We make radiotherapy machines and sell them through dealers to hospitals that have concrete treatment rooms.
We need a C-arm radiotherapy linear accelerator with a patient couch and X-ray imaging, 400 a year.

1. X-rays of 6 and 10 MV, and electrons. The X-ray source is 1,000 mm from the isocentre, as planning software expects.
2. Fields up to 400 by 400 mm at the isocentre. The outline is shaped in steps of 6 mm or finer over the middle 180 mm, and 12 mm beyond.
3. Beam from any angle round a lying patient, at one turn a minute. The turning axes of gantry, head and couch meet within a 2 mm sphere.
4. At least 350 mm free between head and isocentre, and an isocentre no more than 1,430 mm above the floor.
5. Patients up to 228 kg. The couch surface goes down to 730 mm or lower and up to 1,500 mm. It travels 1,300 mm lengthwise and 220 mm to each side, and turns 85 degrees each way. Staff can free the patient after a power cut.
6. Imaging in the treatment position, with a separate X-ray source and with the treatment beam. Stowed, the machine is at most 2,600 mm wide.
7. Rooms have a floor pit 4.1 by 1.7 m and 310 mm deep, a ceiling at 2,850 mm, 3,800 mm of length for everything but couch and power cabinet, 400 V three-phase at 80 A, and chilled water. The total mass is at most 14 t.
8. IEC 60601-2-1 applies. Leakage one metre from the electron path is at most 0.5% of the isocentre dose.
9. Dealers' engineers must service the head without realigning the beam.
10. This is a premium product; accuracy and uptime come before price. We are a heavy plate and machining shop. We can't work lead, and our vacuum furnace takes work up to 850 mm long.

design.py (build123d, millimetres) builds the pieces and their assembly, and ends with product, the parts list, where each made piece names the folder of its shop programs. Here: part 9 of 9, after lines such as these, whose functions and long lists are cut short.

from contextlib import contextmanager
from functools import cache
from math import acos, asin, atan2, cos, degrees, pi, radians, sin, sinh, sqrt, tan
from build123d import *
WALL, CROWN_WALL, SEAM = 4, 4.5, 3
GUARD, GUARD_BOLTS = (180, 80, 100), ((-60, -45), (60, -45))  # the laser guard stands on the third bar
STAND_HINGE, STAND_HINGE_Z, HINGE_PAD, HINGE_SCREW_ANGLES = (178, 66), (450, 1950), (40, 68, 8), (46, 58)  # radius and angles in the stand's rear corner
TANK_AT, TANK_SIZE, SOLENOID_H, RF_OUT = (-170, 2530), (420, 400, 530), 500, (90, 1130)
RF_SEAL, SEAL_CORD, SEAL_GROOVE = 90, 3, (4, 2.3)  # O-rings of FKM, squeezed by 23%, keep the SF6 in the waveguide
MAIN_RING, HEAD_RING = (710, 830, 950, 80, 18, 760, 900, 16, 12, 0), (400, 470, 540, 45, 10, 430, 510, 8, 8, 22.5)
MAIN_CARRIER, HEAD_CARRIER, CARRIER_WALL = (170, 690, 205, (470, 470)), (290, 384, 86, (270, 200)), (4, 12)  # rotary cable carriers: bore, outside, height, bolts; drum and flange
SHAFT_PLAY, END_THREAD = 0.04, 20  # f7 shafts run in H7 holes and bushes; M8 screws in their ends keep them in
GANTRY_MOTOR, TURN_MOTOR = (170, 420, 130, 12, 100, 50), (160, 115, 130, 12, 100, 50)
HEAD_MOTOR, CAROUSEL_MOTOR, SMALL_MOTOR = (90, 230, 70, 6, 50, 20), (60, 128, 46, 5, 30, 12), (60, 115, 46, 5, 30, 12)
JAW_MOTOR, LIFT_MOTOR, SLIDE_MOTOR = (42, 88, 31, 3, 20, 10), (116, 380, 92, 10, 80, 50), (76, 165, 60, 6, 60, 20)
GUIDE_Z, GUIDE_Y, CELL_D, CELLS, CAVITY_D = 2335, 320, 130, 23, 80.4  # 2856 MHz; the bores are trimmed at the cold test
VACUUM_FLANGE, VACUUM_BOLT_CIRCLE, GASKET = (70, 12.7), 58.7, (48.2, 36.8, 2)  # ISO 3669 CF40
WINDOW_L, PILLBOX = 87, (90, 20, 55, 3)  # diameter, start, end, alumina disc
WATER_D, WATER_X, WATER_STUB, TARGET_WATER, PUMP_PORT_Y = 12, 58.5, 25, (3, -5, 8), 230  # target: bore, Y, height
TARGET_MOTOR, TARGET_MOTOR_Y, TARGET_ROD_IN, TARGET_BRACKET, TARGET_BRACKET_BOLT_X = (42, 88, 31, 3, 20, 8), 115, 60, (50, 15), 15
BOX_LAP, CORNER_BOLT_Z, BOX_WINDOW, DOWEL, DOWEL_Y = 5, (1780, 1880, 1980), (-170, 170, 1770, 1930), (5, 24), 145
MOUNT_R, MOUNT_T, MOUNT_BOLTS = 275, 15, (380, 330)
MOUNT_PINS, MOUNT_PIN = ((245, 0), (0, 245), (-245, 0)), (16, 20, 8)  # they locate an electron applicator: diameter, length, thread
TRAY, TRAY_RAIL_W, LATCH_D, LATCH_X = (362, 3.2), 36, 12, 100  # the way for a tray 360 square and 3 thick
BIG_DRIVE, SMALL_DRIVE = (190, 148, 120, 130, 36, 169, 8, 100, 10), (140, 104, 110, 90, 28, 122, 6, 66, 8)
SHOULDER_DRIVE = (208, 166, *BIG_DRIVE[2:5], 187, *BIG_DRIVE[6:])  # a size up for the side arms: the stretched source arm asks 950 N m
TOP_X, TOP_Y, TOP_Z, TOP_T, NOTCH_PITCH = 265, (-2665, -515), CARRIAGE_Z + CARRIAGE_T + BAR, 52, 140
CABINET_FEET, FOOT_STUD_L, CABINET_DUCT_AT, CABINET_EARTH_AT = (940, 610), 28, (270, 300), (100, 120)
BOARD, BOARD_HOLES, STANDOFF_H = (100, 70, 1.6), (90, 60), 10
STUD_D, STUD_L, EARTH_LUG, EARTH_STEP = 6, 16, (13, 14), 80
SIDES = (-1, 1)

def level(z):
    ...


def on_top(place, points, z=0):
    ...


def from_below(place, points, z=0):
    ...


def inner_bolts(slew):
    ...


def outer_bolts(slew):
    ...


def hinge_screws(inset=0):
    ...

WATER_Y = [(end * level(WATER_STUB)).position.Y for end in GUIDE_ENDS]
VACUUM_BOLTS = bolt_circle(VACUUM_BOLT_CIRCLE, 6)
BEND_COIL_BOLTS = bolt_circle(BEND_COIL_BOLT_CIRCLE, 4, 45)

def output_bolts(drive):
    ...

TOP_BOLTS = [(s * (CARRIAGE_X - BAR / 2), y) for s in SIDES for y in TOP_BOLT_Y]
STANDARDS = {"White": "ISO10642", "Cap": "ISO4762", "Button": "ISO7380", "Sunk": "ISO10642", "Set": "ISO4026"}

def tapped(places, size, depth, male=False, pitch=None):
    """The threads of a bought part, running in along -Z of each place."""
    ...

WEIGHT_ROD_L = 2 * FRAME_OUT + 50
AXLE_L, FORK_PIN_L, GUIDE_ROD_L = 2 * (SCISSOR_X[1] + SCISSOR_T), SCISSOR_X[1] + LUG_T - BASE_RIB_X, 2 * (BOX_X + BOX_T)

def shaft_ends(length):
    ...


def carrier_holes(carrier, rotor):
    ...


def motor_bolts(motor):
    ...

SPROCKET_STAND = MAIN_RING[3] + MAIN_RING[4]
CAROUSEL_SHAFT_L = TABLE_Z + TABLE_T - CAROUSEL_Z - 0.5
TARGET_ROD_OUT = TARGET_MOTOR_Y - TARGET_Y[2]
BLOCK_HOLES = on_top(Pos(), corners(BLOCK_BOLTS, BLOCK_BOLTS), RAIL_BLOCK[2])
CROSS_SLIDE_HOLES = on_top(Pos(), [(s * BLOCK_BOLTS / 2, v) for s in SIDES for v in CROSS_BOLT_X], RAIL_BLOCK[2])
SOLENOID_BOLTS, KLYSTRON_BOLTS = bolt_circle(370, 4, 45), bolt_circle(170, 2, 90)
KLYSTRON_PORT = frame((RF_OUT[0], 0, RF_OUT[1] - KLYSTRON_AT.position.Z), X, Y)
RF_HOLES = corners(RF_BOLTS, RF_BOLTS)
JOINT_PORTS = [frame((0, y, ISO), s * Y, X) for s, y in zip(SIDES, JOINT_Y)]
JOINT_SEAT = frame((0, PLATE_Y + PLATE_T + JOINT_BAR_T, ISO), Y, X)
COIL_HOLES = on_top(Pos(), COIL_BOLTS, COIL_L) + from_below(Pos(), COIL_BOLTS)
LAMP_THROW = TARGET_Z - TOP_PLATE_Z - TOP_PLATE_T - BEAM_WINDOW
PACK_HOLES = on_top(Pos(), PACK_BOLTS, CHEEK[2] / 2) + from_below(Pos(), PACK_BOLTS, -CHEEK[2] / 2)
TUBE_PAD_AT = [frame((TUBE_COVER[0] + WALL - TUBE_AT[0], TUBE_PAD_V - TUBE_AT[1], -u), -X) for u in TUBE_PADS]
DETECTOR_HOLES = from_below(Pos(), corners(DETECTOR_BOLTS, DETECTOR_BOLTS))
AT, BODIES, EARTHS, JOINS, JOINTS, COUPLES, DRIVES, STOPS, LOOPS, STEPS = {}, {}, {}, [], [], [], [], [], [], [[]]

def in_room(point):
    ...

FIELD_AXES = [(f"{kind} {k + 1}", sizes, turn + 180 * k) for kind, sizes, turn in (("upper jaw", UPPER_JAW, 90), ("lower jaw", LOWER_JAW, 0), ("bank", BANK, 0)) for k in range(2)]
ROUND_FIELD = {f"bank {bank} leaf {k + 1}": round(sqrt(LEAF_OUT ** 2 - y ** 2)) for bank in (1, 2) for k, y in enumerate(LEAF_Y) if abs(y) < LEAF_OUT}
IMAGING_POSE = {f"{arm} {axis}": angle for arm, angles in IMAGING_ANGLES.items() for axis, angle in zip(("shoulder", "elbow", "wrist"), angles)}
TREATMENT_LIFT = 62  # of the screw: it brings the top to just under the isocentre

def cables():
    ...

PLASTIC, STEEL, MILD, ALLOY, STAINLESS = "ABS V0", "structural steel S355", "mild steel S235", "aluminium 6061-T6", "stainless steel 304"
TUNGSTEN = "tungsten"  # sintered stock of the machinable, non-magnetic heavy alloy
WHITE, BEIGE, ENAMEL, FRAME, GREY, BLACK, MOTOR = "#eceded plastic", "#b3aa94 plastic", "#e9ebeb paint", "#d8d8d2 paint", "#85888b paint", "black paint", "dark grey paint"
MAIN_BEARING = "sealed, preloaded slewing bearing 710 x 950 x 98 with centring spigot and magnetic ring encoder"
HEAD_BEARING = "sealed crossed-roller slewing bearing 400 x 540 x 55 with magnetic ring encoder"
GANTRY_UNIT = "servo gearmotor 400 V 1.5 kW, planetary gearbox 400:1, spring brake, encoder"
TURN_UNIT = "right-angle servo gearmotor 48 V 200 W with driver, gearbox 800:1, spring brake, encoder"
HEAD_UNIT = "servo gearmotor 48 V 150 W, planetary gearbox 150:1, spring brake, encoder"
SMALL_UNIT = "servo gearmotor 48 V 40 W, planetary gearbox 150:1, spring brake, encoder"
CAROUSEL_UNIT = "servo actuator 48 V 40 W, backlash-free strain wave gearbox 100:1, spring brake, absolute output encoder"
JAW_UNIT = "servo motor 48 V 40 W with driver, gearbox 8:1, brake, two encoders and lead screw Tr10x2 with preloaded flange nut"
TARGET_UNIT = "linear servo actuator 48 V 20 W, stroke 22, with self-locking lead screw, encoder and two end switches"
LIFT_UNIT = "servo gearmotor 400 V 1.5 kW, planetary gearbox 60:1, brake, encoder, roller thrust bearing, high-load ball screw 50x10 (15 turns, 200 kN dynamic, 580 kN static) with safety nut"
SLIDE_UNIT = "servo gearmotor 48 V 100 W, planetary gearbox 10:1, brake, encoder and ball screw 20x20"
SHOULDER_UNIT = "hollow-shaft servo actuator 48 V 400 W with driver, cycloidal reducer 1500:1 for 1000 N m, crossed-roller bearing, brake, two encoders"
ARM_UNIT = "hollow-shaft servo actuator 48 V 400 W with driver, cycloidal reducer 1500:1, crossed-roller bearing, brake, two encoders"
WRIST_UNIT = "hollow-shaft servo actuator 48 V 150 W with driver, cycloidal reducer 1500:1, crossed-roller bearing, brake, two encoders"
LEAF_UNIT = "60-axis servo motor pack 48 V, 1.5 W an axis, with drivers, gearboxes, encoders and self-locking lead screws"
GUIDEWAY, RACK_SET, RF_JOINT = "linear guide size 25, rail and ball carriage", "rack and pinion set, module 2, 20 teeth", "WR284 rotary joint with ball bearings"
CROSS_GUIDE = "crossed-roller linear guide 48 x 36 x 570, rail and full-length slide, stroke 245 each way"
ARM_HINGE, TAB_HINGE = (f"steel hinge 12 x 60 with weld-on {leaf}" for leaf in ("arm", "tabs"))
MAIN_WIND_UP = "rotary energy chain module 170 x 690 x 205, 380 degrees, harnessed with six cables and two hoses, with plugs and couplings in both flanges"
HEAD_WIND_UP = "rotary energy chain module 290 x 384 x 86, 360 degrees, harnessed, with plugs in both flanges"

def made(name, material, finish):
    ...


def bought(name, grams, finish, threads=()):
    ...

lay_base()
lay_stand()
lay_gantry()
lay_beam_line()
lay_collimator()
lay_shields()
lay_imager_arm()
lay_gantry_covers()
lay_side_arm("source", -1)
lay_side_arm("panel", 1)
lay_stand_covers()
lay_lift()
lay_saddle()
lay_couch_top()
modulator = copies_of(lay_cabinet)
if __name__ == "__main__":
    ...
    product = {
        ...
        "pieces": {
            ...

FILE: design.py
            "Gantry hub": made("Gantry hub", STEEL, FRAME),
            "Gantry side plate": made("Gantry side plate", STEEL, FRAME),
            "Gantry deck": made("Gantry deck", STEEL, FRAME),
            "Nose bar": made("Nose bar", STEEL, FRAME),
            "Recess wall": made("Recess wall", STEEL, FRAME),
            "Imager bracket": made("Imager bracket", STEEL, FRAME),
            "Flank post": made("Flank post", STEEL, FRAME),
            "Drum post": made("Drum post", STEEL, FRAME),
            "Gantry back cover": made("Gantry back cover", PLASTIC, WHITE),
            "Counterweight slab": made("Counterweight slab", MILD, GREY),
            "Counterweight packer": made("Counterweight packer", MILD, GREY),
            "Trim weight": made("Trim weight", MILD, GREY),
            "Collimator top plate": made("Collimator top plate", ALLOY, "aluminium"),
            "Beam shield": made("Beam shield", MILD, GREY),
            "Deep wall": made("Deep wall", ALLOY, "aluminium"),
            "Short wall": made("Short wall", ALLOY, "aluminium"),
            "Jaw": made("Jaw", TUNGSTEN, "steel"),
            "Upper bank plate": made("Upper bank plate", ALLOY, "dark grey anodised aluminium"),
            "Lower bank plate": made("Lower bank plate", ALLOY, "dark grey anodised aluminium"),
            "Wide leaf": made("Wide leaf", TUNGSTEN, "steel"),
            "Narrow leaf": made("Narrow leaf", TUNGSTEN, "steel"),
            "Bank cheek": made("Bank cheek", ALLOY, "aluminium"),
            "Collimator face plate": made("Collimator face plate", ALLOY, "aluminium"),
            "Crosshair window": made("Crosshair window", "acrylic", "clear"),
            "Tier post": made("Tier post", STEEL, FRAME),
            "Collimator spacer": made("Collimator spacer", ALLOY, "aluminium"),
            "Head sprocket": made("Head sprocket", "steel C45", "blackened steel"),
            "Head pinion": made("Head pinion", "steel C45", "blackened steel"),
            "Magnet table": made("Magnet table", STEEL, FRAME),
            "Primary collimator": made("Primary collimator", TUNGSTEN, "steel"),
            "Target": made("Target", "copper", "copper"),
            "Target guide": made("Target guide", ALLOY, "aluminium"),
            "Target bracket": made("Target bracket", ALLOY, "aluminium"),
            "Magnet yoke": made("Magnet yoke", MILD, GREY),
            "Magnet pole": made("Magnet pole", MILD, "blackened steel"),
            "Nose shield": made("Nose shield", MILD, GREY),
            "Inner shield": made("Inner shield", MILD, GREY),
            "Motor side shield": made("Motor side shield", MILD, GREY),
            "Shield collar": made("Shield collar", MILD, GREY),
            "Top shield": made("Top shield", MILD, GREY),
            "Chamber guide": made("Chamber guide", ALLOY, "aluminium"),
            "Carousel": made("Carousel", ALLOY, "aluminium"),
            "Flattening filter": made("Flattening filter", "copper", "copper"),
            "Steep filter": made("Steep filter", "copper", "copper"),
            "Port plate": made("Port plate", "copper", "copper"),
            "Foil holder": made("Foil holder", "copper", "copper"),
            "Scattering foil": made("Scattering foil", "brass C260", "brass"),
            "Side shield": made("Side shield", MILD, GREY),
            "Guide cell": made("Guide cell", "copper", "copper"),
            "Long buncher cell": made("Long buncher cell", "copper", "copper"),
            "Middle buncher cell": made("Middle buncher cell", "copper", "copper"),
            "Short buncher cell": made("Short buncher cell", "copper", "copper"),
            "Anode cell": made("Anode cell", "copper", "copper"),
            "Coupling cell": made("Coupling cell", "copper", "copper"),
            "Exit plate": made("Exit plate", "copper", "copper"),
            "Water tube": made("Water tube", "copper", "copper"),
            "Guide coupler": made("Guide coupler", "copper", "copper"),
            "Guide cradle": made("Guide cradle", ALLOY, "aluminium"),
            "Magnet bridge": made("Magnet bridge", MILD, GREY),
            "Imager upper arm": made("Imager upper arm", "aluminium A356", ENAMEL),
            "Imager forearm": made("Imager forearm", "aluminium A356", ENAMEL),
            "Imager forearm lid": made("Imager forearm lid", ALLOY, ENAMEL),
            "Wrist block": made("Wrist block", ALLOY, ENAMEL),
            "Panel back plate": made("Panel back plate", ALLOY, "black anodised aluminium"),
            "Imager cover": made("Imager cover", PLASTIC, WHITE),
            "Imager upper lid": made("Imager upper lid", ALLOY, ENAMEL),
            "Crown rib": made("Crown rib", STEEL, FRAME),
            "Throat bar": made("Throat bar", STEEL, FRAME),
            "Crown cover": made("Crown cover", PLASTIC, WHITE),
            "Belly cover": made("Belly cover", PLASTIC, WHITE),
            "Nose cover": made("Nose cover", PLASTIC, WHITE),
            "Ball stud": bought("ball stud 8 with M5 x 8 thread", 5, "zinc steel", tapped([Pos()], 5, 8, male=True)),
            "Stud socket": {**bought("bond-on socket for ball stud 8, pull-off 130 N", 1.3, "white plastic"), "material": "PA6"},
            "Throat panel": made("Throat panel", PLASTIC, WHITE),
            "Upper throat panel": made("Upper throat panel", PLASTIC, WHITE),
            "Left upper shell": made("Left upper shell", PLASTIC, WHITE),
            "Left lower shell": made("Left lower shell", PLASTIC, WHITE),
            "Drum side": made("Drum side", PLASTIC, WHITE),
            "Left upper corner": made("Left upper corner", PLASTIC, WHITE),
            "Left lower corner": made("Left lower corner", PLASTIC, WHITE),
            "Right upper corner": made("Right upper corner", PLASTIC, WHITE),
            "Right lower corner": made("Right lower corner", PLASTIC, WHITE),
            "Right upper shell": made("Right upper shell", PLASTIC, WHITE),
            "Right lower shell": made("Right lower shell", PLASTIC, WHITE),
            "Upper collimator cover": made("Upper collimator cover", PLASTIC, BEIGE),
            "Lower collimator cover": made("Lower collimator cover", PLASTIC, BEIGE),
            "Accessory mount": made("Accessory mount", ALLOY, "aluminium"),
            "Applicator catch": made("Applicator catch", ALLOY, "black anodised aluminium"),
            "Tray rail": made("Tray rail", STAINLESS, "stainless steel"),
            "Shoulder foot": made("Shoulder foot", STEEL, FRAME),
            "Shoulder shelf": made("Shoulder shelf", STEEL, FRAME),
            "Shoulder rib": made("Shoulder rib", STEEL, FRAME),
            "Cap post": made("Cap post", STEEL, FRAME),
            "Strap shelf": made("Strap shelf", STEEL, FRAME),
            "Shoulder band": made("Shoulder band", PLASTIC, WHITE),
            "Side upper arm": made("Side upper arm", "aluminium A356", ENAMEL),
            "Cable anchor": made("Cable anchor", ALLOY, "aluminium"),
            "Side upper lid": made("Side upper lid", ALLOY, ENAMEL),
            "Side forearm": made("Side forearm", "aluminium A356", ENAMEL),
            "Source forearm lid": made("Source forearm lid", ALLOY, ENAMEL),
            "Elbow drum": made("Elbow drum", ALLOY, ENAMEL),
            "Source back plate": made("Source back plate", ALLOY, "aluminium"),
            "Source cover": made("Source cover", PLASTIC, WHITE),
            "Source window": made("Source window", "acrylic", "black plastic"),
            "Tube cover": made("Tube cover", PLASTIC, WHITE),
            "Strap": made("Strap", ALLOY, ENAMEL),
            "Strap fairing": made("Strap fairing", PLASTIC, WHITE),
            "Strap pin": made("Strap pin", "steel C45", "blackened steel"),
            "Shoulder cap": made("Shoulder cap", PLASTIC, WHITE),
            "Lower source cap": made("Lower source cap", PLASTIC, WHITE),
            "Panel forearm lid": made("Panel forearm lid", ALLOY, ENAMEL),
            "Panel cover": made("Panel cover", PLASTIC, WHITE),
            "Tall shoulder cap": made("Tall shoulder cap", PLASTIC, WHITE),
            "Lower panel cap": made("Lower panel cap", PLASTIC, WHITE),
            "Kick plate": made("Kick plate", PLASTIC, WHITE),
            "Left stand door": made("Left stand door", PLASTIC, WHITE),
            "Right stand door": made("Right stand door", PLASTIC, WHITE),
            "Stand roof": made("Stand roof", PLASTIC, WHITE),
            "Stand back": made("Stand back", PLASTIC, WHITE),
            "Couch base": made("Couch base", STEEL, BLACK),
            "Lift wall": made("Lift wall", STEEL, BLACK),
            "Base rib": made("Base rib", STEEL, BLACK),
            "Side rib": made("Side rib", STEEL, BLACK),
            "Base lug": made("Base lug", STEEL, BLACK),
            "Lift slider": made("Lift slider", "alloy steel 42CrMo4", GREY),
            "Scissor tie": made("Scissor tie", STEEL, GREY),
            "Inner scissor link": made("Inner scissor link", STEEL, GREY),
            "Outer scissor link": made("Outer scissor link", STEEL, GREY),
            "Scissor pin": made("Scissor pin", "alloy steel 42CrMo4", "blackened steel"),
            "End washer": made("End washer", STEEL, "blackened steel"),
            "Plinth": made("Plinth", PLASTIC, BEIGE),
            "Plinth side": made("Plinth side", PLASTIC, BEIGE),
            "Plinth end": made("Plinth end", PLASTIC, BEIGE),
            "Lift table": made("Lift table", STEEL, FRAME),
            "Table lug": made("Table lug", STEEL, FRAME),
            "Roller track": made("Roller track", STEEL, FRAME),
            "Lift skirt": made("Lift skirt", PLASTIC, WHITE),
            "Saddle plate": made("Saddle plate", STEEL, ENAMEL),
            "Slide wall": made("Slide wall", STEEL, ENAMEL),
            "Slide beam": made("Slide beam", STEEL, ENAMEL),
            "Rail pad": made("Rail pad", STEEL, ENAMEL),
            "Beam cap": made("Beam cap", STEEL, ENAMEL),
            "Screw steady": made("Screw steady", STEEL, ENAMEL),
            "Nut bracket": made("Nut bracket", STEEL, "blackened steel"),
            "Trough floor": made("Trough floor", STEEL, ENAMEL),
            "Trough end": made("Trough end", STEEL, ENAMEL),
            "Beam end": made("Beam end", STEEL, ENAMEL),
            "Tail plate": made("Tail plate", STEEL, ENAMEL),
            "Tail box": made("Tail box", STEEL, ENAMEL),
            "Trough bar": made("Trough bar", ALLOY, "black anodised aluminium"),
            "Wide trough lid": made("Wide trough lid", STEEL, BLACK),
            "Narrow trough lid": made("Narrow trough lid", STEEL, BLACK),
            "Rail guard": made("Rail guard", STAINLESS, "#c9a545 paint"),
            "Guard strip": made("Guard strip", STAINLESS, "stainless steel"),
            "Carriage plate": made("Carriage plate", ALLOY, "black anodised aluminium"),
            "Top bearer": made("Top bearer", ALLOY, "black anodised aluminium"),
            "Rail clamp": made("Rail clamp", STAINLESS, "stainless steel"),
            "Accessory rail": made("Accessory rail", STAINLESS, "stainless steel"),
            "Left saddle cover": made("Left saddle cover", PLASTIC, WHITE),
            "Right saddle cover": made("Right saddle cover", PLASTIC, WHITE),
            "Cabinet floor": made("Cabinet floor", STEEL, FRAME),
            "Cabinet post": made("Cabinet post", STEEL, FRAME),
            "Cabinet shelf": made("Cabinet shelf", STEEL, FRAME),
            "Cabinet roof": made("Cabinet roof", STEEL, FRAME),
            "Cabinet mullion": made("Cabinet mullion", STEEL, FRAME),
            "Cabinet side": made("Cabinet side", "steel DC01", ENAMEL),
            "Cabinet back": made("Cabinet back", "steel DC01", ENAMEL),
            "Upper cabinet door": made("Upper cabinet door", "steel DC01", ENAMEL),
            "Lower cabinet door": made("Lower cabinet door", "steel DC01", ENAMEL),
            "Cabinet switch panel": made("Cabinet switch panel", "steel DC01", ENAMEL),
            "Turn motor": bought(TURN_UNIT, 17000, MOTOR, tapped(motor_bolts(TURN_MOTOR), TURN_MOTOR[3], 3 * TURN_MOTOR[3])),
            "Turn motor shaft": bought(TURN_UNIT, 1400, "steel"),
            "Large washer": bought("hardened clamping washer 13 x 35 x 5", 33, "blackened steel"),
            "Main outer ring": bought(MAIN_BEARING, 98000, "steel"),
            "Main inner ring": bought(MAIN_BEARING, 86000, "steel", tapped(on_top(level(SPROCKET_STAND), inner_bolts(MAIN_RING)), 16, 45)),
            "Main chain": bought("roller chain ISO 606 16B-1, 140 links", 9600, "blackened steel"),
            "Gantry motor": bought(GANTRY_UNIT, 42000, MOTOR, tapped(motor_bolts(GANTRY_MOTOR), GANTRY_MOTOR[3], 3 * GANTRY_MOTOR[3])),
            "Gantry motor shaft": bought(GANTRY_UNIT, 1450, "steel"),
            "Motor supply": bought("power supply 400 V to 48 V 63 A 3 kW", 3500, "aluminium"),
            "Logic supply": bought("power supply 400 V to 24 V 20 A", 1900, "aluminium"),
            "Mains servo drive": bought("two-axis servo drive 400 V 6 A, 18 A peak, with safe torque off and 48 V rescue input", 3000, MOTOR),
            "KV generator": bought("capacitor-buffered X-ray generator 400 V 10 A to 140 kV, 32 kW pulsed", 28000, GREY),
            "Breaker box": bought("breaker box 400 V 32 A with a breaker for each outlet", 3000, GREY),
            "Fuse box": bought("fuse box 48 V 63 A with outlets of 32, 20 and 10 A", 1200, GREY),
            "Couch battery": bought("uninterruptible supply 48 V 20 A: lithium iron phosphate battery 5 Ah with charger, fuse, protection circuit and thermistor", 3200, GREY),
            "Magnet supply": bought("current source 400 V to 30 V 50 A, stable to 0.01%, set over the bus", 3200, "aluminium"),
            "RF driver": bought("RF driver 2856 MHz 300 W with automatic frequency control and pulse timer, 230 V", 4000, "aluminium"),
            "Gas unit": bought("SF6 bottle with regulator and pressure switch", 3500, GREY),
            "Door switch": bought("door interlock switch with plunger and two positive-break contacts", 180, "#b03024 plastic"),
            "Stand hinge": {**bought(ARM_HINGE, 410, FRAME), "material": MILD},
            "Stand hinge leaf": bought(ARM_HINGE, 185, FRAME, tapped(hinge_screws(WALL), 5, HINGE_PAD[2])),
            "Cabinet hinge": {**bought(TAB_HINGE, 36, ENAMEL), "material": MILD},
            "Cabinet hinge leaf": {**bought(TAB_HINGE, 32, ENAMEL), "material": MILD},
            "Door magnet": bought("pot magnet 25 x 7 with M5 stud, 40 N", 22, "zinc steel", tapped([Pos()], 5, 8, male=True)),
            "Door catch": bought("magnetic door catch, 60 N", 30, "white plastic"),
            "Earth lug": bought("angled ring terminal 6.4, tinned copper", 4, "zinc steel"),
            "Board standoff": bought("hexagon standoff M3 x 10, male and female", 2, "brass", tapped([level(STANDOFF_H)], 3, 7) + tapped([Pos()], 3, 6, True)),
            "Rotary joint": bought(RF_JOINT, 4000, "brass", tapped(on_top(JOINT_SEAT.inverse() * JOINT_PORTS[1], RF_HOLES), 6, 12)),
            "Rotary joint rotor": bought(RF_JOINT, 3300, "brass", tapped(on_top(JOINT_SEAT.inverse() * JOINT_PORTS[0], RF_HOLES), 6, 12)),
            "Main carrier": bought(MAIN_WIND_UP, 22000, "aluminium", tapped(carrier_holes(MAIN_CARRIER, False), 6, CARRIER_WALL[1])),
            "Main carrier rotor": bought(MAIN_WIND_UP, 16000, "aluminium", tapped(carrier_holes(MAIN_CARRIER, True), 6, CARRIER_WALL[1])),
            "Cooling unit": bought("water pump 400 V 1.1 kW with tank and plate heat exchanger", 75000, "stainless steel"),
            "Pulse tank": bought("oil-filled pulse transformer 130 kV", 230000, GREY, tapped(on_top(level(TANK_SIZE[2]), SOLENOID_BOLTS), 10, 25)),
            "Klystron solenoid": bought("water-cooled klystron focusing magnet with its 400 V supply", 210000, "#b03024 paint", tapped(on_top(level(SOLENOID_H), KLYSTRON_BOLTS), 8, 20)),
            "Klystron": bought("S-band klystron 2856 MHz, 5.5 MW pulsed", 65000, "copper", tapped(on_top(KLYSTRON_PORT, RF_HOLES), 6, 12)),
            "Stand waveguide": bought("WR284 circulator with E and H bends, two flexible runs, directional coupler, gas inlet and water load", 16000, "copper"),
            "Waveguide seal": {"bought": f"ORING {RF_SEAL}x{SEAL_CORD}", "material": "rubber FKM"},
            "Weight rod": {"bought": f"ROD M20x{WEIGHT_ROD_L}"},
            "Weight nut": {"bought": "ISO4032 M20"},
            "Axis servo drive": bought("four-axis servo drive 48 V 10 A, 30 A peak, with safe torque off, brake release inputs, fused 48 V outlets and network switch", 900, MOTOR),
            "Gantry waveguide": bought("WR284 waveguide with E bend and two flexible runs", 6200, "copper"),
            "RF window": {**bought("bakeable WR284 pillbox vacuum window with alumina disc and copper stub for brazing", 1700, "copper", tapped(on_top(level(WINDOW_L), RF_HOLES), 6, 12)), "material": "copper"},
            "Head motor": bought(HEAD_UNIT, 5200, MOTOR, tapped(motor_bolts(HEAD_MOTOR), HEAD_MOTOR[3], 3 * HEAD_MOTOR[3])),
            "Head motor shaft": bought(HEAD_UNIT, 270, "steel"),
            "Small washer": bought("hardened clamping washer 6.4 x 17 x 3", 5, "blackened steel"),
            "Rod bush": bought("sintered bronze bush 20 x 24 x 25, H7 when pressed in", 24, "bronze"),
            "Steady bush": bought("sintered bronze bush 16 x 20 x 25, H7 when pressed in", 20, "bronze"),
            "Guide rod": bought("hard-chromed shaft 20 f7 x 460 with tapped ends", 1120, "steel", tapped(shaft_ends(GUIDE_ROD_L), 8, END_THREAD)),
            "Tray latch": bought("spring plunger M12 x 15 with pin nose", 10, "stainless steel", tapped([level(MOUNT_T)], LATCH_D, MOUNT_T, True)),
            "Code reader": bought("four-channel reflex light barrier 24 V with indicator lamps", 60, "black plastic"),
            "Locating pin": bought("locating pin 16 x 20 with collar, taper nose and M8 x 12 thread", 38, "stainless steel", tapped([Pos()], MOUNT_PIN[2], 12, True)),
            "Rod washer": bought("large washer ISO 7093 8.4 x 24 x 2", 6, "zinc steel"),
            "Jaw nut": bought(JAW_UNIT, 40, "bronze"),
            "Dowel": {"bought": f"ISO2338 {DOWEL[0]}x{DOWEL[1]}"},
            "Jaw motor": bought(JAW_UNIT, 480, MOTOR, tapped(motor_bolts(JAW_MOTOR), JAW_MOTOR[3], 3 * JAW_MOTOR[3])),
            "Upper jaw screw": bought(JAW_UNIT, 120, "steel"),
            "Lower jaw screw": bought(JAW_UNIT, 110, "steel"),
            "Leaf motor pack": bought(LEAF_UNIT, 4200, MOTOR, tapped(PACK_HOLES, 5, 12)),
            "Leaf nut": bought(LEAF_UNIT, 0.25, "white plastic"),
            "Bank screw": bought(JAW_UNIT, 125, "steel"),
            "Field lamp": bought(f"LED field light projector 48 V 10 W with film mirror, source set to {LAMP_THROW} from it", 900, MOTOR),
            "Head carrier": bought(HEAD_WIND_UP, 2800, "aluminium", tapped(carrier_holes(HEAD_CARRIER, False), 6, CARRIER_WALL[1])),
            "Head carrier rotor": bought(HEAD_WIND_UP, 2400, "aluminium", tapped(carrier_holes(HEAD_CARRIER, True), 6, CARRIER_WALL[1])),
            "Head outer ring": bought(HEAD_BEARING, 19000, "steel", tapped(from_below(Pos(), outer_bolts(HEAD_RING)), 8, 25)),
            "Head inner ring": bought(HEAD_BEARING, 16000, "steel"),
            "Head chain": bought("roller chain ISO 606 08B-1, 152 links", 1350, "blackened steel"),
            "Ion chamber": bought("sealed two-channel transmission ion chamber on a drawer", 1500, "aluminium"),
            "Small motor": bought(SMALL_UNIT, 1300, MOTOR, tapped(motor_bolts(SMALL_MOTOR), SMALL_MOTOR[3], 3 * SMALL_MOTOR[3])),
            "Carousel motor": bought(CAROUSEL_UNIT, 1400, MOTOR, tapped(motor_bolts(CAROUSEL_MOTOR), CAROUSEL_MOTOR[3], 3 * CAROUSEL_MOTOR[3])),
            "Carousel motor shaft": bought(CAROUSEL_UNIT, 290, "steel", tapped([level(CAROUSEL_SHAFT_L)], 6, 18)),

            "Target actuator": bought(TARGET_UNIT, 450, MOTOR, tapped(motor_bolts(TARGET_MOTOR), TARGET_MOTOR[3], 3 * TARGET_MOTOR[3])),
            "Target rod": bought(TARGET_UNIT, 35, "steel", tapped([level(TARGET_ROD_OUT + 8)], 5, 8, male=True)),
            "Magnet coil": bought("water-cooled magnet coil 120 turns, 50 A, potted with threaded inserts", 3100, "copper", tapped(from_below(Pos(), BEND_COIL_BOLTS), 6, 14)),
            "Shield washer": bought("large washer ISO 7093 17 x 50 x 3", 41, "zinc steel"),
            "Ion pump": bought("ion pump 20 l/s with magnet and supply 24 V", 7000, "stainless steel"),
            "Gun driver": bought("gun driver 230 V: 25 kV cathode supply, heater supply and grid pulser", 6000, GREY),
            "Electrometer": bought("two-channel dosimetry electrometer 24 V with 500 V bias supply, RS-485 and a trip relay for each channel", 900, GREY),
            "Focus coil": bought("water-cooled focusing and steering coil set", 150000, "#b03024 paint", tapped(COIL_HOLES, 8, 20)),
            "Electron gun": bought("gridded electron gun 25 kV on a CF40 flange", 2500, "stainless steel"),
            "Vacuum flange": {**bought("tapped flange CF40, bored 10", 340, "stainless steel", tapped(on_top(Pos(), VACUUM_BOLTS), 6, VACUUM_FLANGE[1])), "material": STAINLESS},
            "Copper gasket": bought("copper gasket CF40", 14, "copper"),
            "Bend chamber": bought("vacuum chamber with drift tube, CF40 flange, pinch-off tube and beryllium window", 3000, "stainless steel"),
            "Shoulder actuator": bought(SHOULDER_UNIT, 13000, MOTOR),
            "Shoulder actuator output": bought(SHOULDER_UNIT, 3200, "steel", tapped(from_below(Pos(), output_bolts(SHOULDER_DRIVE)), 10, 23)),
            "Arm actuator": bought(ARM_UNIT, 9500, MOTOR),
            "Arm actuator output": bought(ARM_UNIT, 3000, "steel", tapped(from_below(Pos(), output_bolts(BIG_DRIVE)), 10, 23)),
            "Wrist actuator": bought(WRIST_UNIT, 4200, MOTOR),
            "Wrist actuator output": bought(WRIST_UNIT, 1400, "steel", tapped(from_below(Pos(), output_bolts(SMALL_DRIVE)), 8, 23)),
            "MV detector": bought("amorphous silicon flat panel detector 430 x 430, 48 V", 22000, MOTOR, tapped(DETECTOR_HOLES, 6, 14)),
            "Laser guard": bought("safety laser scanner 24 V", 1200, "black plastic", tapped(on_top(Pos(), GUARD_BOLTS), 5, 14)),
            "Override button": bought("self-adhesive membrane button 24 V", 10, "black plastic"),
            "Imaging tube": bought("rotating-anode X-ray tube 140 kV in its housing, with oil ports and thermal switch", 24000, MOTOR, tapped(TUBE_PAD_AT, 5, 12)),
            "Blade collimator": bought("kV blade collimator and filter changer 48 V", 12000, MOTOR),
            "Oil cooler": bought("oil-to-air heat exchanger 600 W with pump and fan, 48 V 60 W", 3500, "aluminium"),
            "Pivot bush": bought("bronze bush 20 x 25 x 20", 30, "bronze"),
            "KV detector": bought("amorphous silicon flat panel detector 397 x 298, 48 V", 14000, MOTOR, tapped(DETECTOR_HOLES, 6, 14)),
            "Stop button": bought("emergency stop button 22 mm, two break contacts", 60, "#5a1512 plastic", tapped([Pos()], 22, 40, True, 1)),
            "Button nut": bought("lock nut M22 x 1", 4, "black plastic", tapped([level(5)], 22, 5, pitch=1)),
            "Scissor bush": bought("steel-backed PTFE bush 45 x 50 x 25", 70, "bronze"),
            "Link bush": bought("steel-backed PTFE bush 45 x 50 x 40", 115, "bronze"),
            "Thrust washer": bought("PTFE-faced bronze thrust washer 45 x 60, about 1 thick, graded in steps of 0.02", 10, "bronze"),
            "Rail block": bought(GUIDEWAY, 550, "steel", tapped(BLOCK_HOLES, 6, 11)),
            "Lift rail": bought(GUIDEWAY, 1300, "steel"),
            "Lift nut": bought(LIFT_UNIT, 4600, "steel"),
            "Lift motor": bought(LIFT_UNIT, 19000, MOTOR, tapped(motor_bolts(LIFT_MOTOR), LIFT_MOTOR[3], 3 * LIFT_MOTOR[3])),
            "Lift screw": bought(LIFT_UNIT, 7800, "steel"),
            "Scissor axle": bought("hard-chromed 42CrMo4 shaft 45 f7 x 392 with tapped ends", 4870, "steel", tapped(shaft_ends(AXLE_L), 8, END_THREAD)),
            "Fork pin": bought("hard-chromed 42CrMo4 shaft 45 f7 x 92 with tapped ends", 1130, "steel", tapped(shaft_ends(FORK_PIN_L), 8, END_THREAD)),
            "Bellows": {**bought("pleated lift table bellows", 4500, WHITE), "material": "fabric"},
            "Track roller": bought("hardened steel bush 45 D9 x 55, ground to 66.8", 400, "steel"),
            "Cross rail": bought(CROSS_GUIDE, 1850, "steel"),
            "Cross slide": bought(CROSS_GUIDE, 4700, "steel", tapped(CROSS_SLIDE_HOLES, 6, 11)),
            "Cross rack": bought(RACK_SET, 1800, "blackened steel"),
            "Cross motor shaft": bought(SMALL_UNIT, 60, "steel"),
            "Cross pinion": bought(RACK_SET, 170, "blackened steel"),
            "Large nut": {"bought": "ISO4032 M16"},
            "Long rail": bought(GUIDEWAY, 5470, "steel"),
            "Slide nut": bought(SLIDE_UNIT, 330, "steel"),
            "Slide motor": bought(SLIDE_UNIT, 2800, MOTOR, tapped(motor_bolts(SLIDE_MOTOR), SLIDE_MOTOR[3], 3 * SLIDE_MOTOR[3])),
            "Slide screw": bought(SLIDE_UNIT, 3800, "steel"),
            "Couch top": {**bought("indexed carbon fibre sandwich couch top 530 wide", 16000, "#17181b plastic", tapped(from_below(Pos(), TOP_BOLTS), 8, 24)), "material": "carbon fibre"},
            "Side keypad": bought("self-adhesive keypad 24 V with stop button", 150, "#d9dadb plastic"),
            "Release pad": {**bought("self-adhesive hand grip pad with hold-to-run brake release switch 48 V 2 A", 130, "black rubber"), "material": "rubber"},
            "Contact edge": bought("self-adhesive safety contact strip 24 V", 30, "dark grey rubber"),
            "Position scale": bought("self-adhesive magnetic scale tape", 50, "#4a4c4f plastic"),
            "Pendant": bought("hand pendant 24 V with enable bars and stop button", 450, "#d9dadb plastic"),
            "Charging transformer": bought("oil-filled high-voltage charging supply 400 V 30 kVA, water-cooled", 310000, GREY),
            "Distribution unit": bought("mains distribution unit 400 V 80 A with breakers, safety relay and contactors", 65000, GREY),
            "Pulse network": bought("pulse forming network 25 kV 5 us", 130000, GREY),
            "Thyratron": bought("hydrogen thyratron 35 kV on its trigger chassis", 14000, "aluminium"),
            "Modulator controller": bought("modulator controller 24 V with trigger generator and interlock chain", 2000, "aluminium"),
            "Dump relay": bought("normally closed dump relay 40 kV with discharge resistor", 3500, "black plastic"),
            "Earthing stick": bought("telescopic earthing stick 35 kV in its holder", 700, "#d8b020 plastic"),
            "Cabinet foot": bought("machine foot 100 x 100 with M16 stud", 2500, "#b5a57c paint", tapped([level(FOOT_STUD_L)], 16, FOOT_STUD_L, True)),
            "Clinch stud": {"bought": f"STUD M{STUD_D}x{STUD_L}", "finish": ENAMEL},
            "Small nut": {"bought": "ISO4032 M6"},
            "Cabinet fan": bought("axial fan 230 V 45 W, 180 x 180 x 65", 1300, BLACK),
            "Main switch": bought("lockable rotary switch 22 mm, for the main breaker's undervoltage trip", 140, "black plastic", tapped([Pos()], 22, 40, True, 1)),
            **{name: {"bought": f"{STANDARDS[name.split()[0]]} {name.split()[2]}", **({"finish": ENAMEL} if name.startswith(("Button", "White")) else {})} for name in AT if " screw M" in name},
            **{name: {"bought": f"push-in {name.lower()}", "finish": "black rubber", "material": "rubber"} for name in AT if "Grommet" in name},
        },
        "bodies": BODIES,
        "joins": JOINS,
        "joints": sorted(JOINTS, key=lambda entry: "leaf" in entry["name"]),
        "stops": STOPS,
        "loops": LOOPS,
        "couples": COUPLES,
        "drives": DRIVES,
        "slings": [["Bellows-1", "turntable", "lift table"]],
        "tools": [{"on": "Couch top-1", "at": in_room((0, sum(TOP_Y) / 2, TOP_Z + TOP_T)), "payload_kg": 228}],
        "carries": [{"on": ["Couch top-1"], "newtons": 2240}],
        # Supply rails
        #   400 V three-phase, 80 A, with neutral and earth: floor conduit to the distribution unit with its breakers, safety relay and
        #     contactors (cable 22); the main switch trips its main breaker (6). On to the charging supply (45 A, cable 18), the two cabinet
        #     fans (6), the thyratron's heaters and the modulator controller (8), and the stand's breaker box (32 A, cable 18). That has a
        #     breaker each for mains servo drive (16 A), both power supplies, kV generator, klystron solenoid and cooling unit (10 A,
        #     cables 10), and for the RF driver and the klystron's heater in the pulse tank (6 A, cables 8).
        #   Earth: cabinet frame (9), its six panels (4), stand, gantry and couch base (7), each lead on a screw or stud of its own.
        #   25 kV pulses: charging supply, pulse network, thyratron (14), its cathode back to the supply (12); coaxial cable to the pulse
        #     tank (24), in which the klystron stands. Without power the dump relay shorts the network (10, 9); earthing stick (6).
        #   48 V, 63 A: motor supply to the fuse box (18); from it to the gantry's axis drive (32 A, cable 14), the turn motor (10 A, 10) and,
        #     through the couch battery, the couch's axis drive (20 A, 12), which feeds the couch's node board (6); from the gantry's drive
        #     on to the two node boards in the head (12, 8; 5 A).
        #   Rescue: without mains, or after a stop, the battery still feeds the couch and the lift drive's rescue input (10). A release pad
        #     (5) opens the lengthwise brake while it is pressed; a side keypad, while held, centres the top and lowers the lift slowly.
        #   24 V, 20 A: logic supply to the stand's node board (6); with the RS-485 bus and the stop line on to the gantry's board (8) and
        #     the couch's (8), and through mains servo drive and kV generator to the turn motor (6).
        #   Magnets: 400 V from the breaker box (10 A, cable 10) to two current sources on the gantry, which the bus sets for each energy (5):
        #     one for the two bend coils in series (31 A for 6 MeV, 50 A for 10 MeV; leads 8), one for the focus coil (12).
        #   140 kV: kV generator to the imaging tube (16, through the source arm's hollow shafts).
        #   All lines to the gantry, and the one to the collimator, run through a cable carrier and are plugged into both its flanges.
        # Beam timing: the modulator controller fires the thyratron and the RF driver (6). That drives the klystron (6), tunes itself by the
        #   reflected wave from the circulator (6), and sends supply and trigger to the gun driver (10), which feeds the gun's heater,
        #   cathode and grid (12).
        # Gas: SF6 from the gas unit to the waveguide (6); its pressure switch blocks the RF driver (5).
        # Water: the building's, to and from the charging supply (12) and the cooling unit (16); from that through guide, bend magnet,
        #   target and focus coil (20, 10, 5, 14), and through klystron, solenoid and water load (16).
        # Vacuum: one ion pump on the gun, one on the drift tube (16).
        # Oil: from the imaging tube's housing through the oil cooler and back (12); its air enters and leaves by slots in the source's back plate.
        # Drives: each has one hybrid cable for motor, brake and encoder
        #   gantry (14) and couch lift (12): mains servo drive, 18 A peak. Couch turn: its own driver, 48 V (10).
        #   collimator (8), carousel and target (6): the gantry's axis drive, 30 A peak.
        #   couch lateral (6) and lengthwise (8): the couch's axis drive, 30 A peak.
        #   four jaws and two banks (5) and two leaf motor packs (8): own drivers, fed by the two node boards in the head.
        #   nine arm actuators: own drivers, chained on 48 V and the bus (6), on to blade collimator, oil cooler and detectors (5; image data 8).
        # Inputs and stops
        #   ion chamber: a triaxial lead for each channel and 500 V of bias (5), to the electrometer, which counts the dose.
        #   electrometer, ion pumps, laser guard (6) and override buttons (4): the gantry's node board. Field lamp (5) and code reader (4): the head boards.
        #   pendants (14) and side keypads (4): the couch's node board. Stop buttons (6): stand's node board, in series, and distribution unit.
        #   contact edges (4): the couch's axis drive. Stand door switches (5): in series with the stop buttons. A switch behind each of the cabinet's doors,
        #     its back and its sides (5), and the console with its key and the room door's switch (10, floor conduit): the modulator controller.
        #   Bus and stop line run from the stand's node board to the modulator controller (10), and on to the safety relay (8). An open
        #     contact drops the contactors and the dump relay and sets safe torque off, and the brakes close. At the set dose the
        #     electrometer ends the triggers over the same line.
        # Plugs, hose fittings, the ties at each corner and the full length of the loops in the slides aren't drawn
        "cables": cables(),
        "order": STEPS[0],
        "stands": False,
        "mounted": ["Base beam-1", "Base beam-2"],
        "beside": modulator,
        "tolerances": {"together": [["Collimator top plate", "Deep wall"]]},  # the dowels' holes are reamed through both, with the box screwed up square
        "show": [
            {"move": {"couch lift": TREATMENT_LIFT, "couch lengthwise": 900, "couch lateral": 30}, "seconds": 1.5},
            {"move": IMAGING_POSE, "seconds": 1.5},
            {"move": {"gantry": 160, "collimator": 90, "carousel": 120, **{name: 30 for name, _, _ in FIELD_AXES}, **ROUND_FIELD}, "seconds": 2},
            {"move": {"gantry": -30, "collimator": 0, "couch turn": -10}, "seconds": 2},
        ],
        "spec": {
            "volts": 400,  # three-phase supply
            "grams": 11000000,
            "flows": [{"of": "water", "bar": 5, "bore": 8, **{end: in_room((s * WATER_X, y, GUIDE_Z)) for end, y in zip(("out", "in")[::s], (WATER_Y[0] + 5, WATER_Y[1] - 5))}} for s in SIDES],
        },
    }
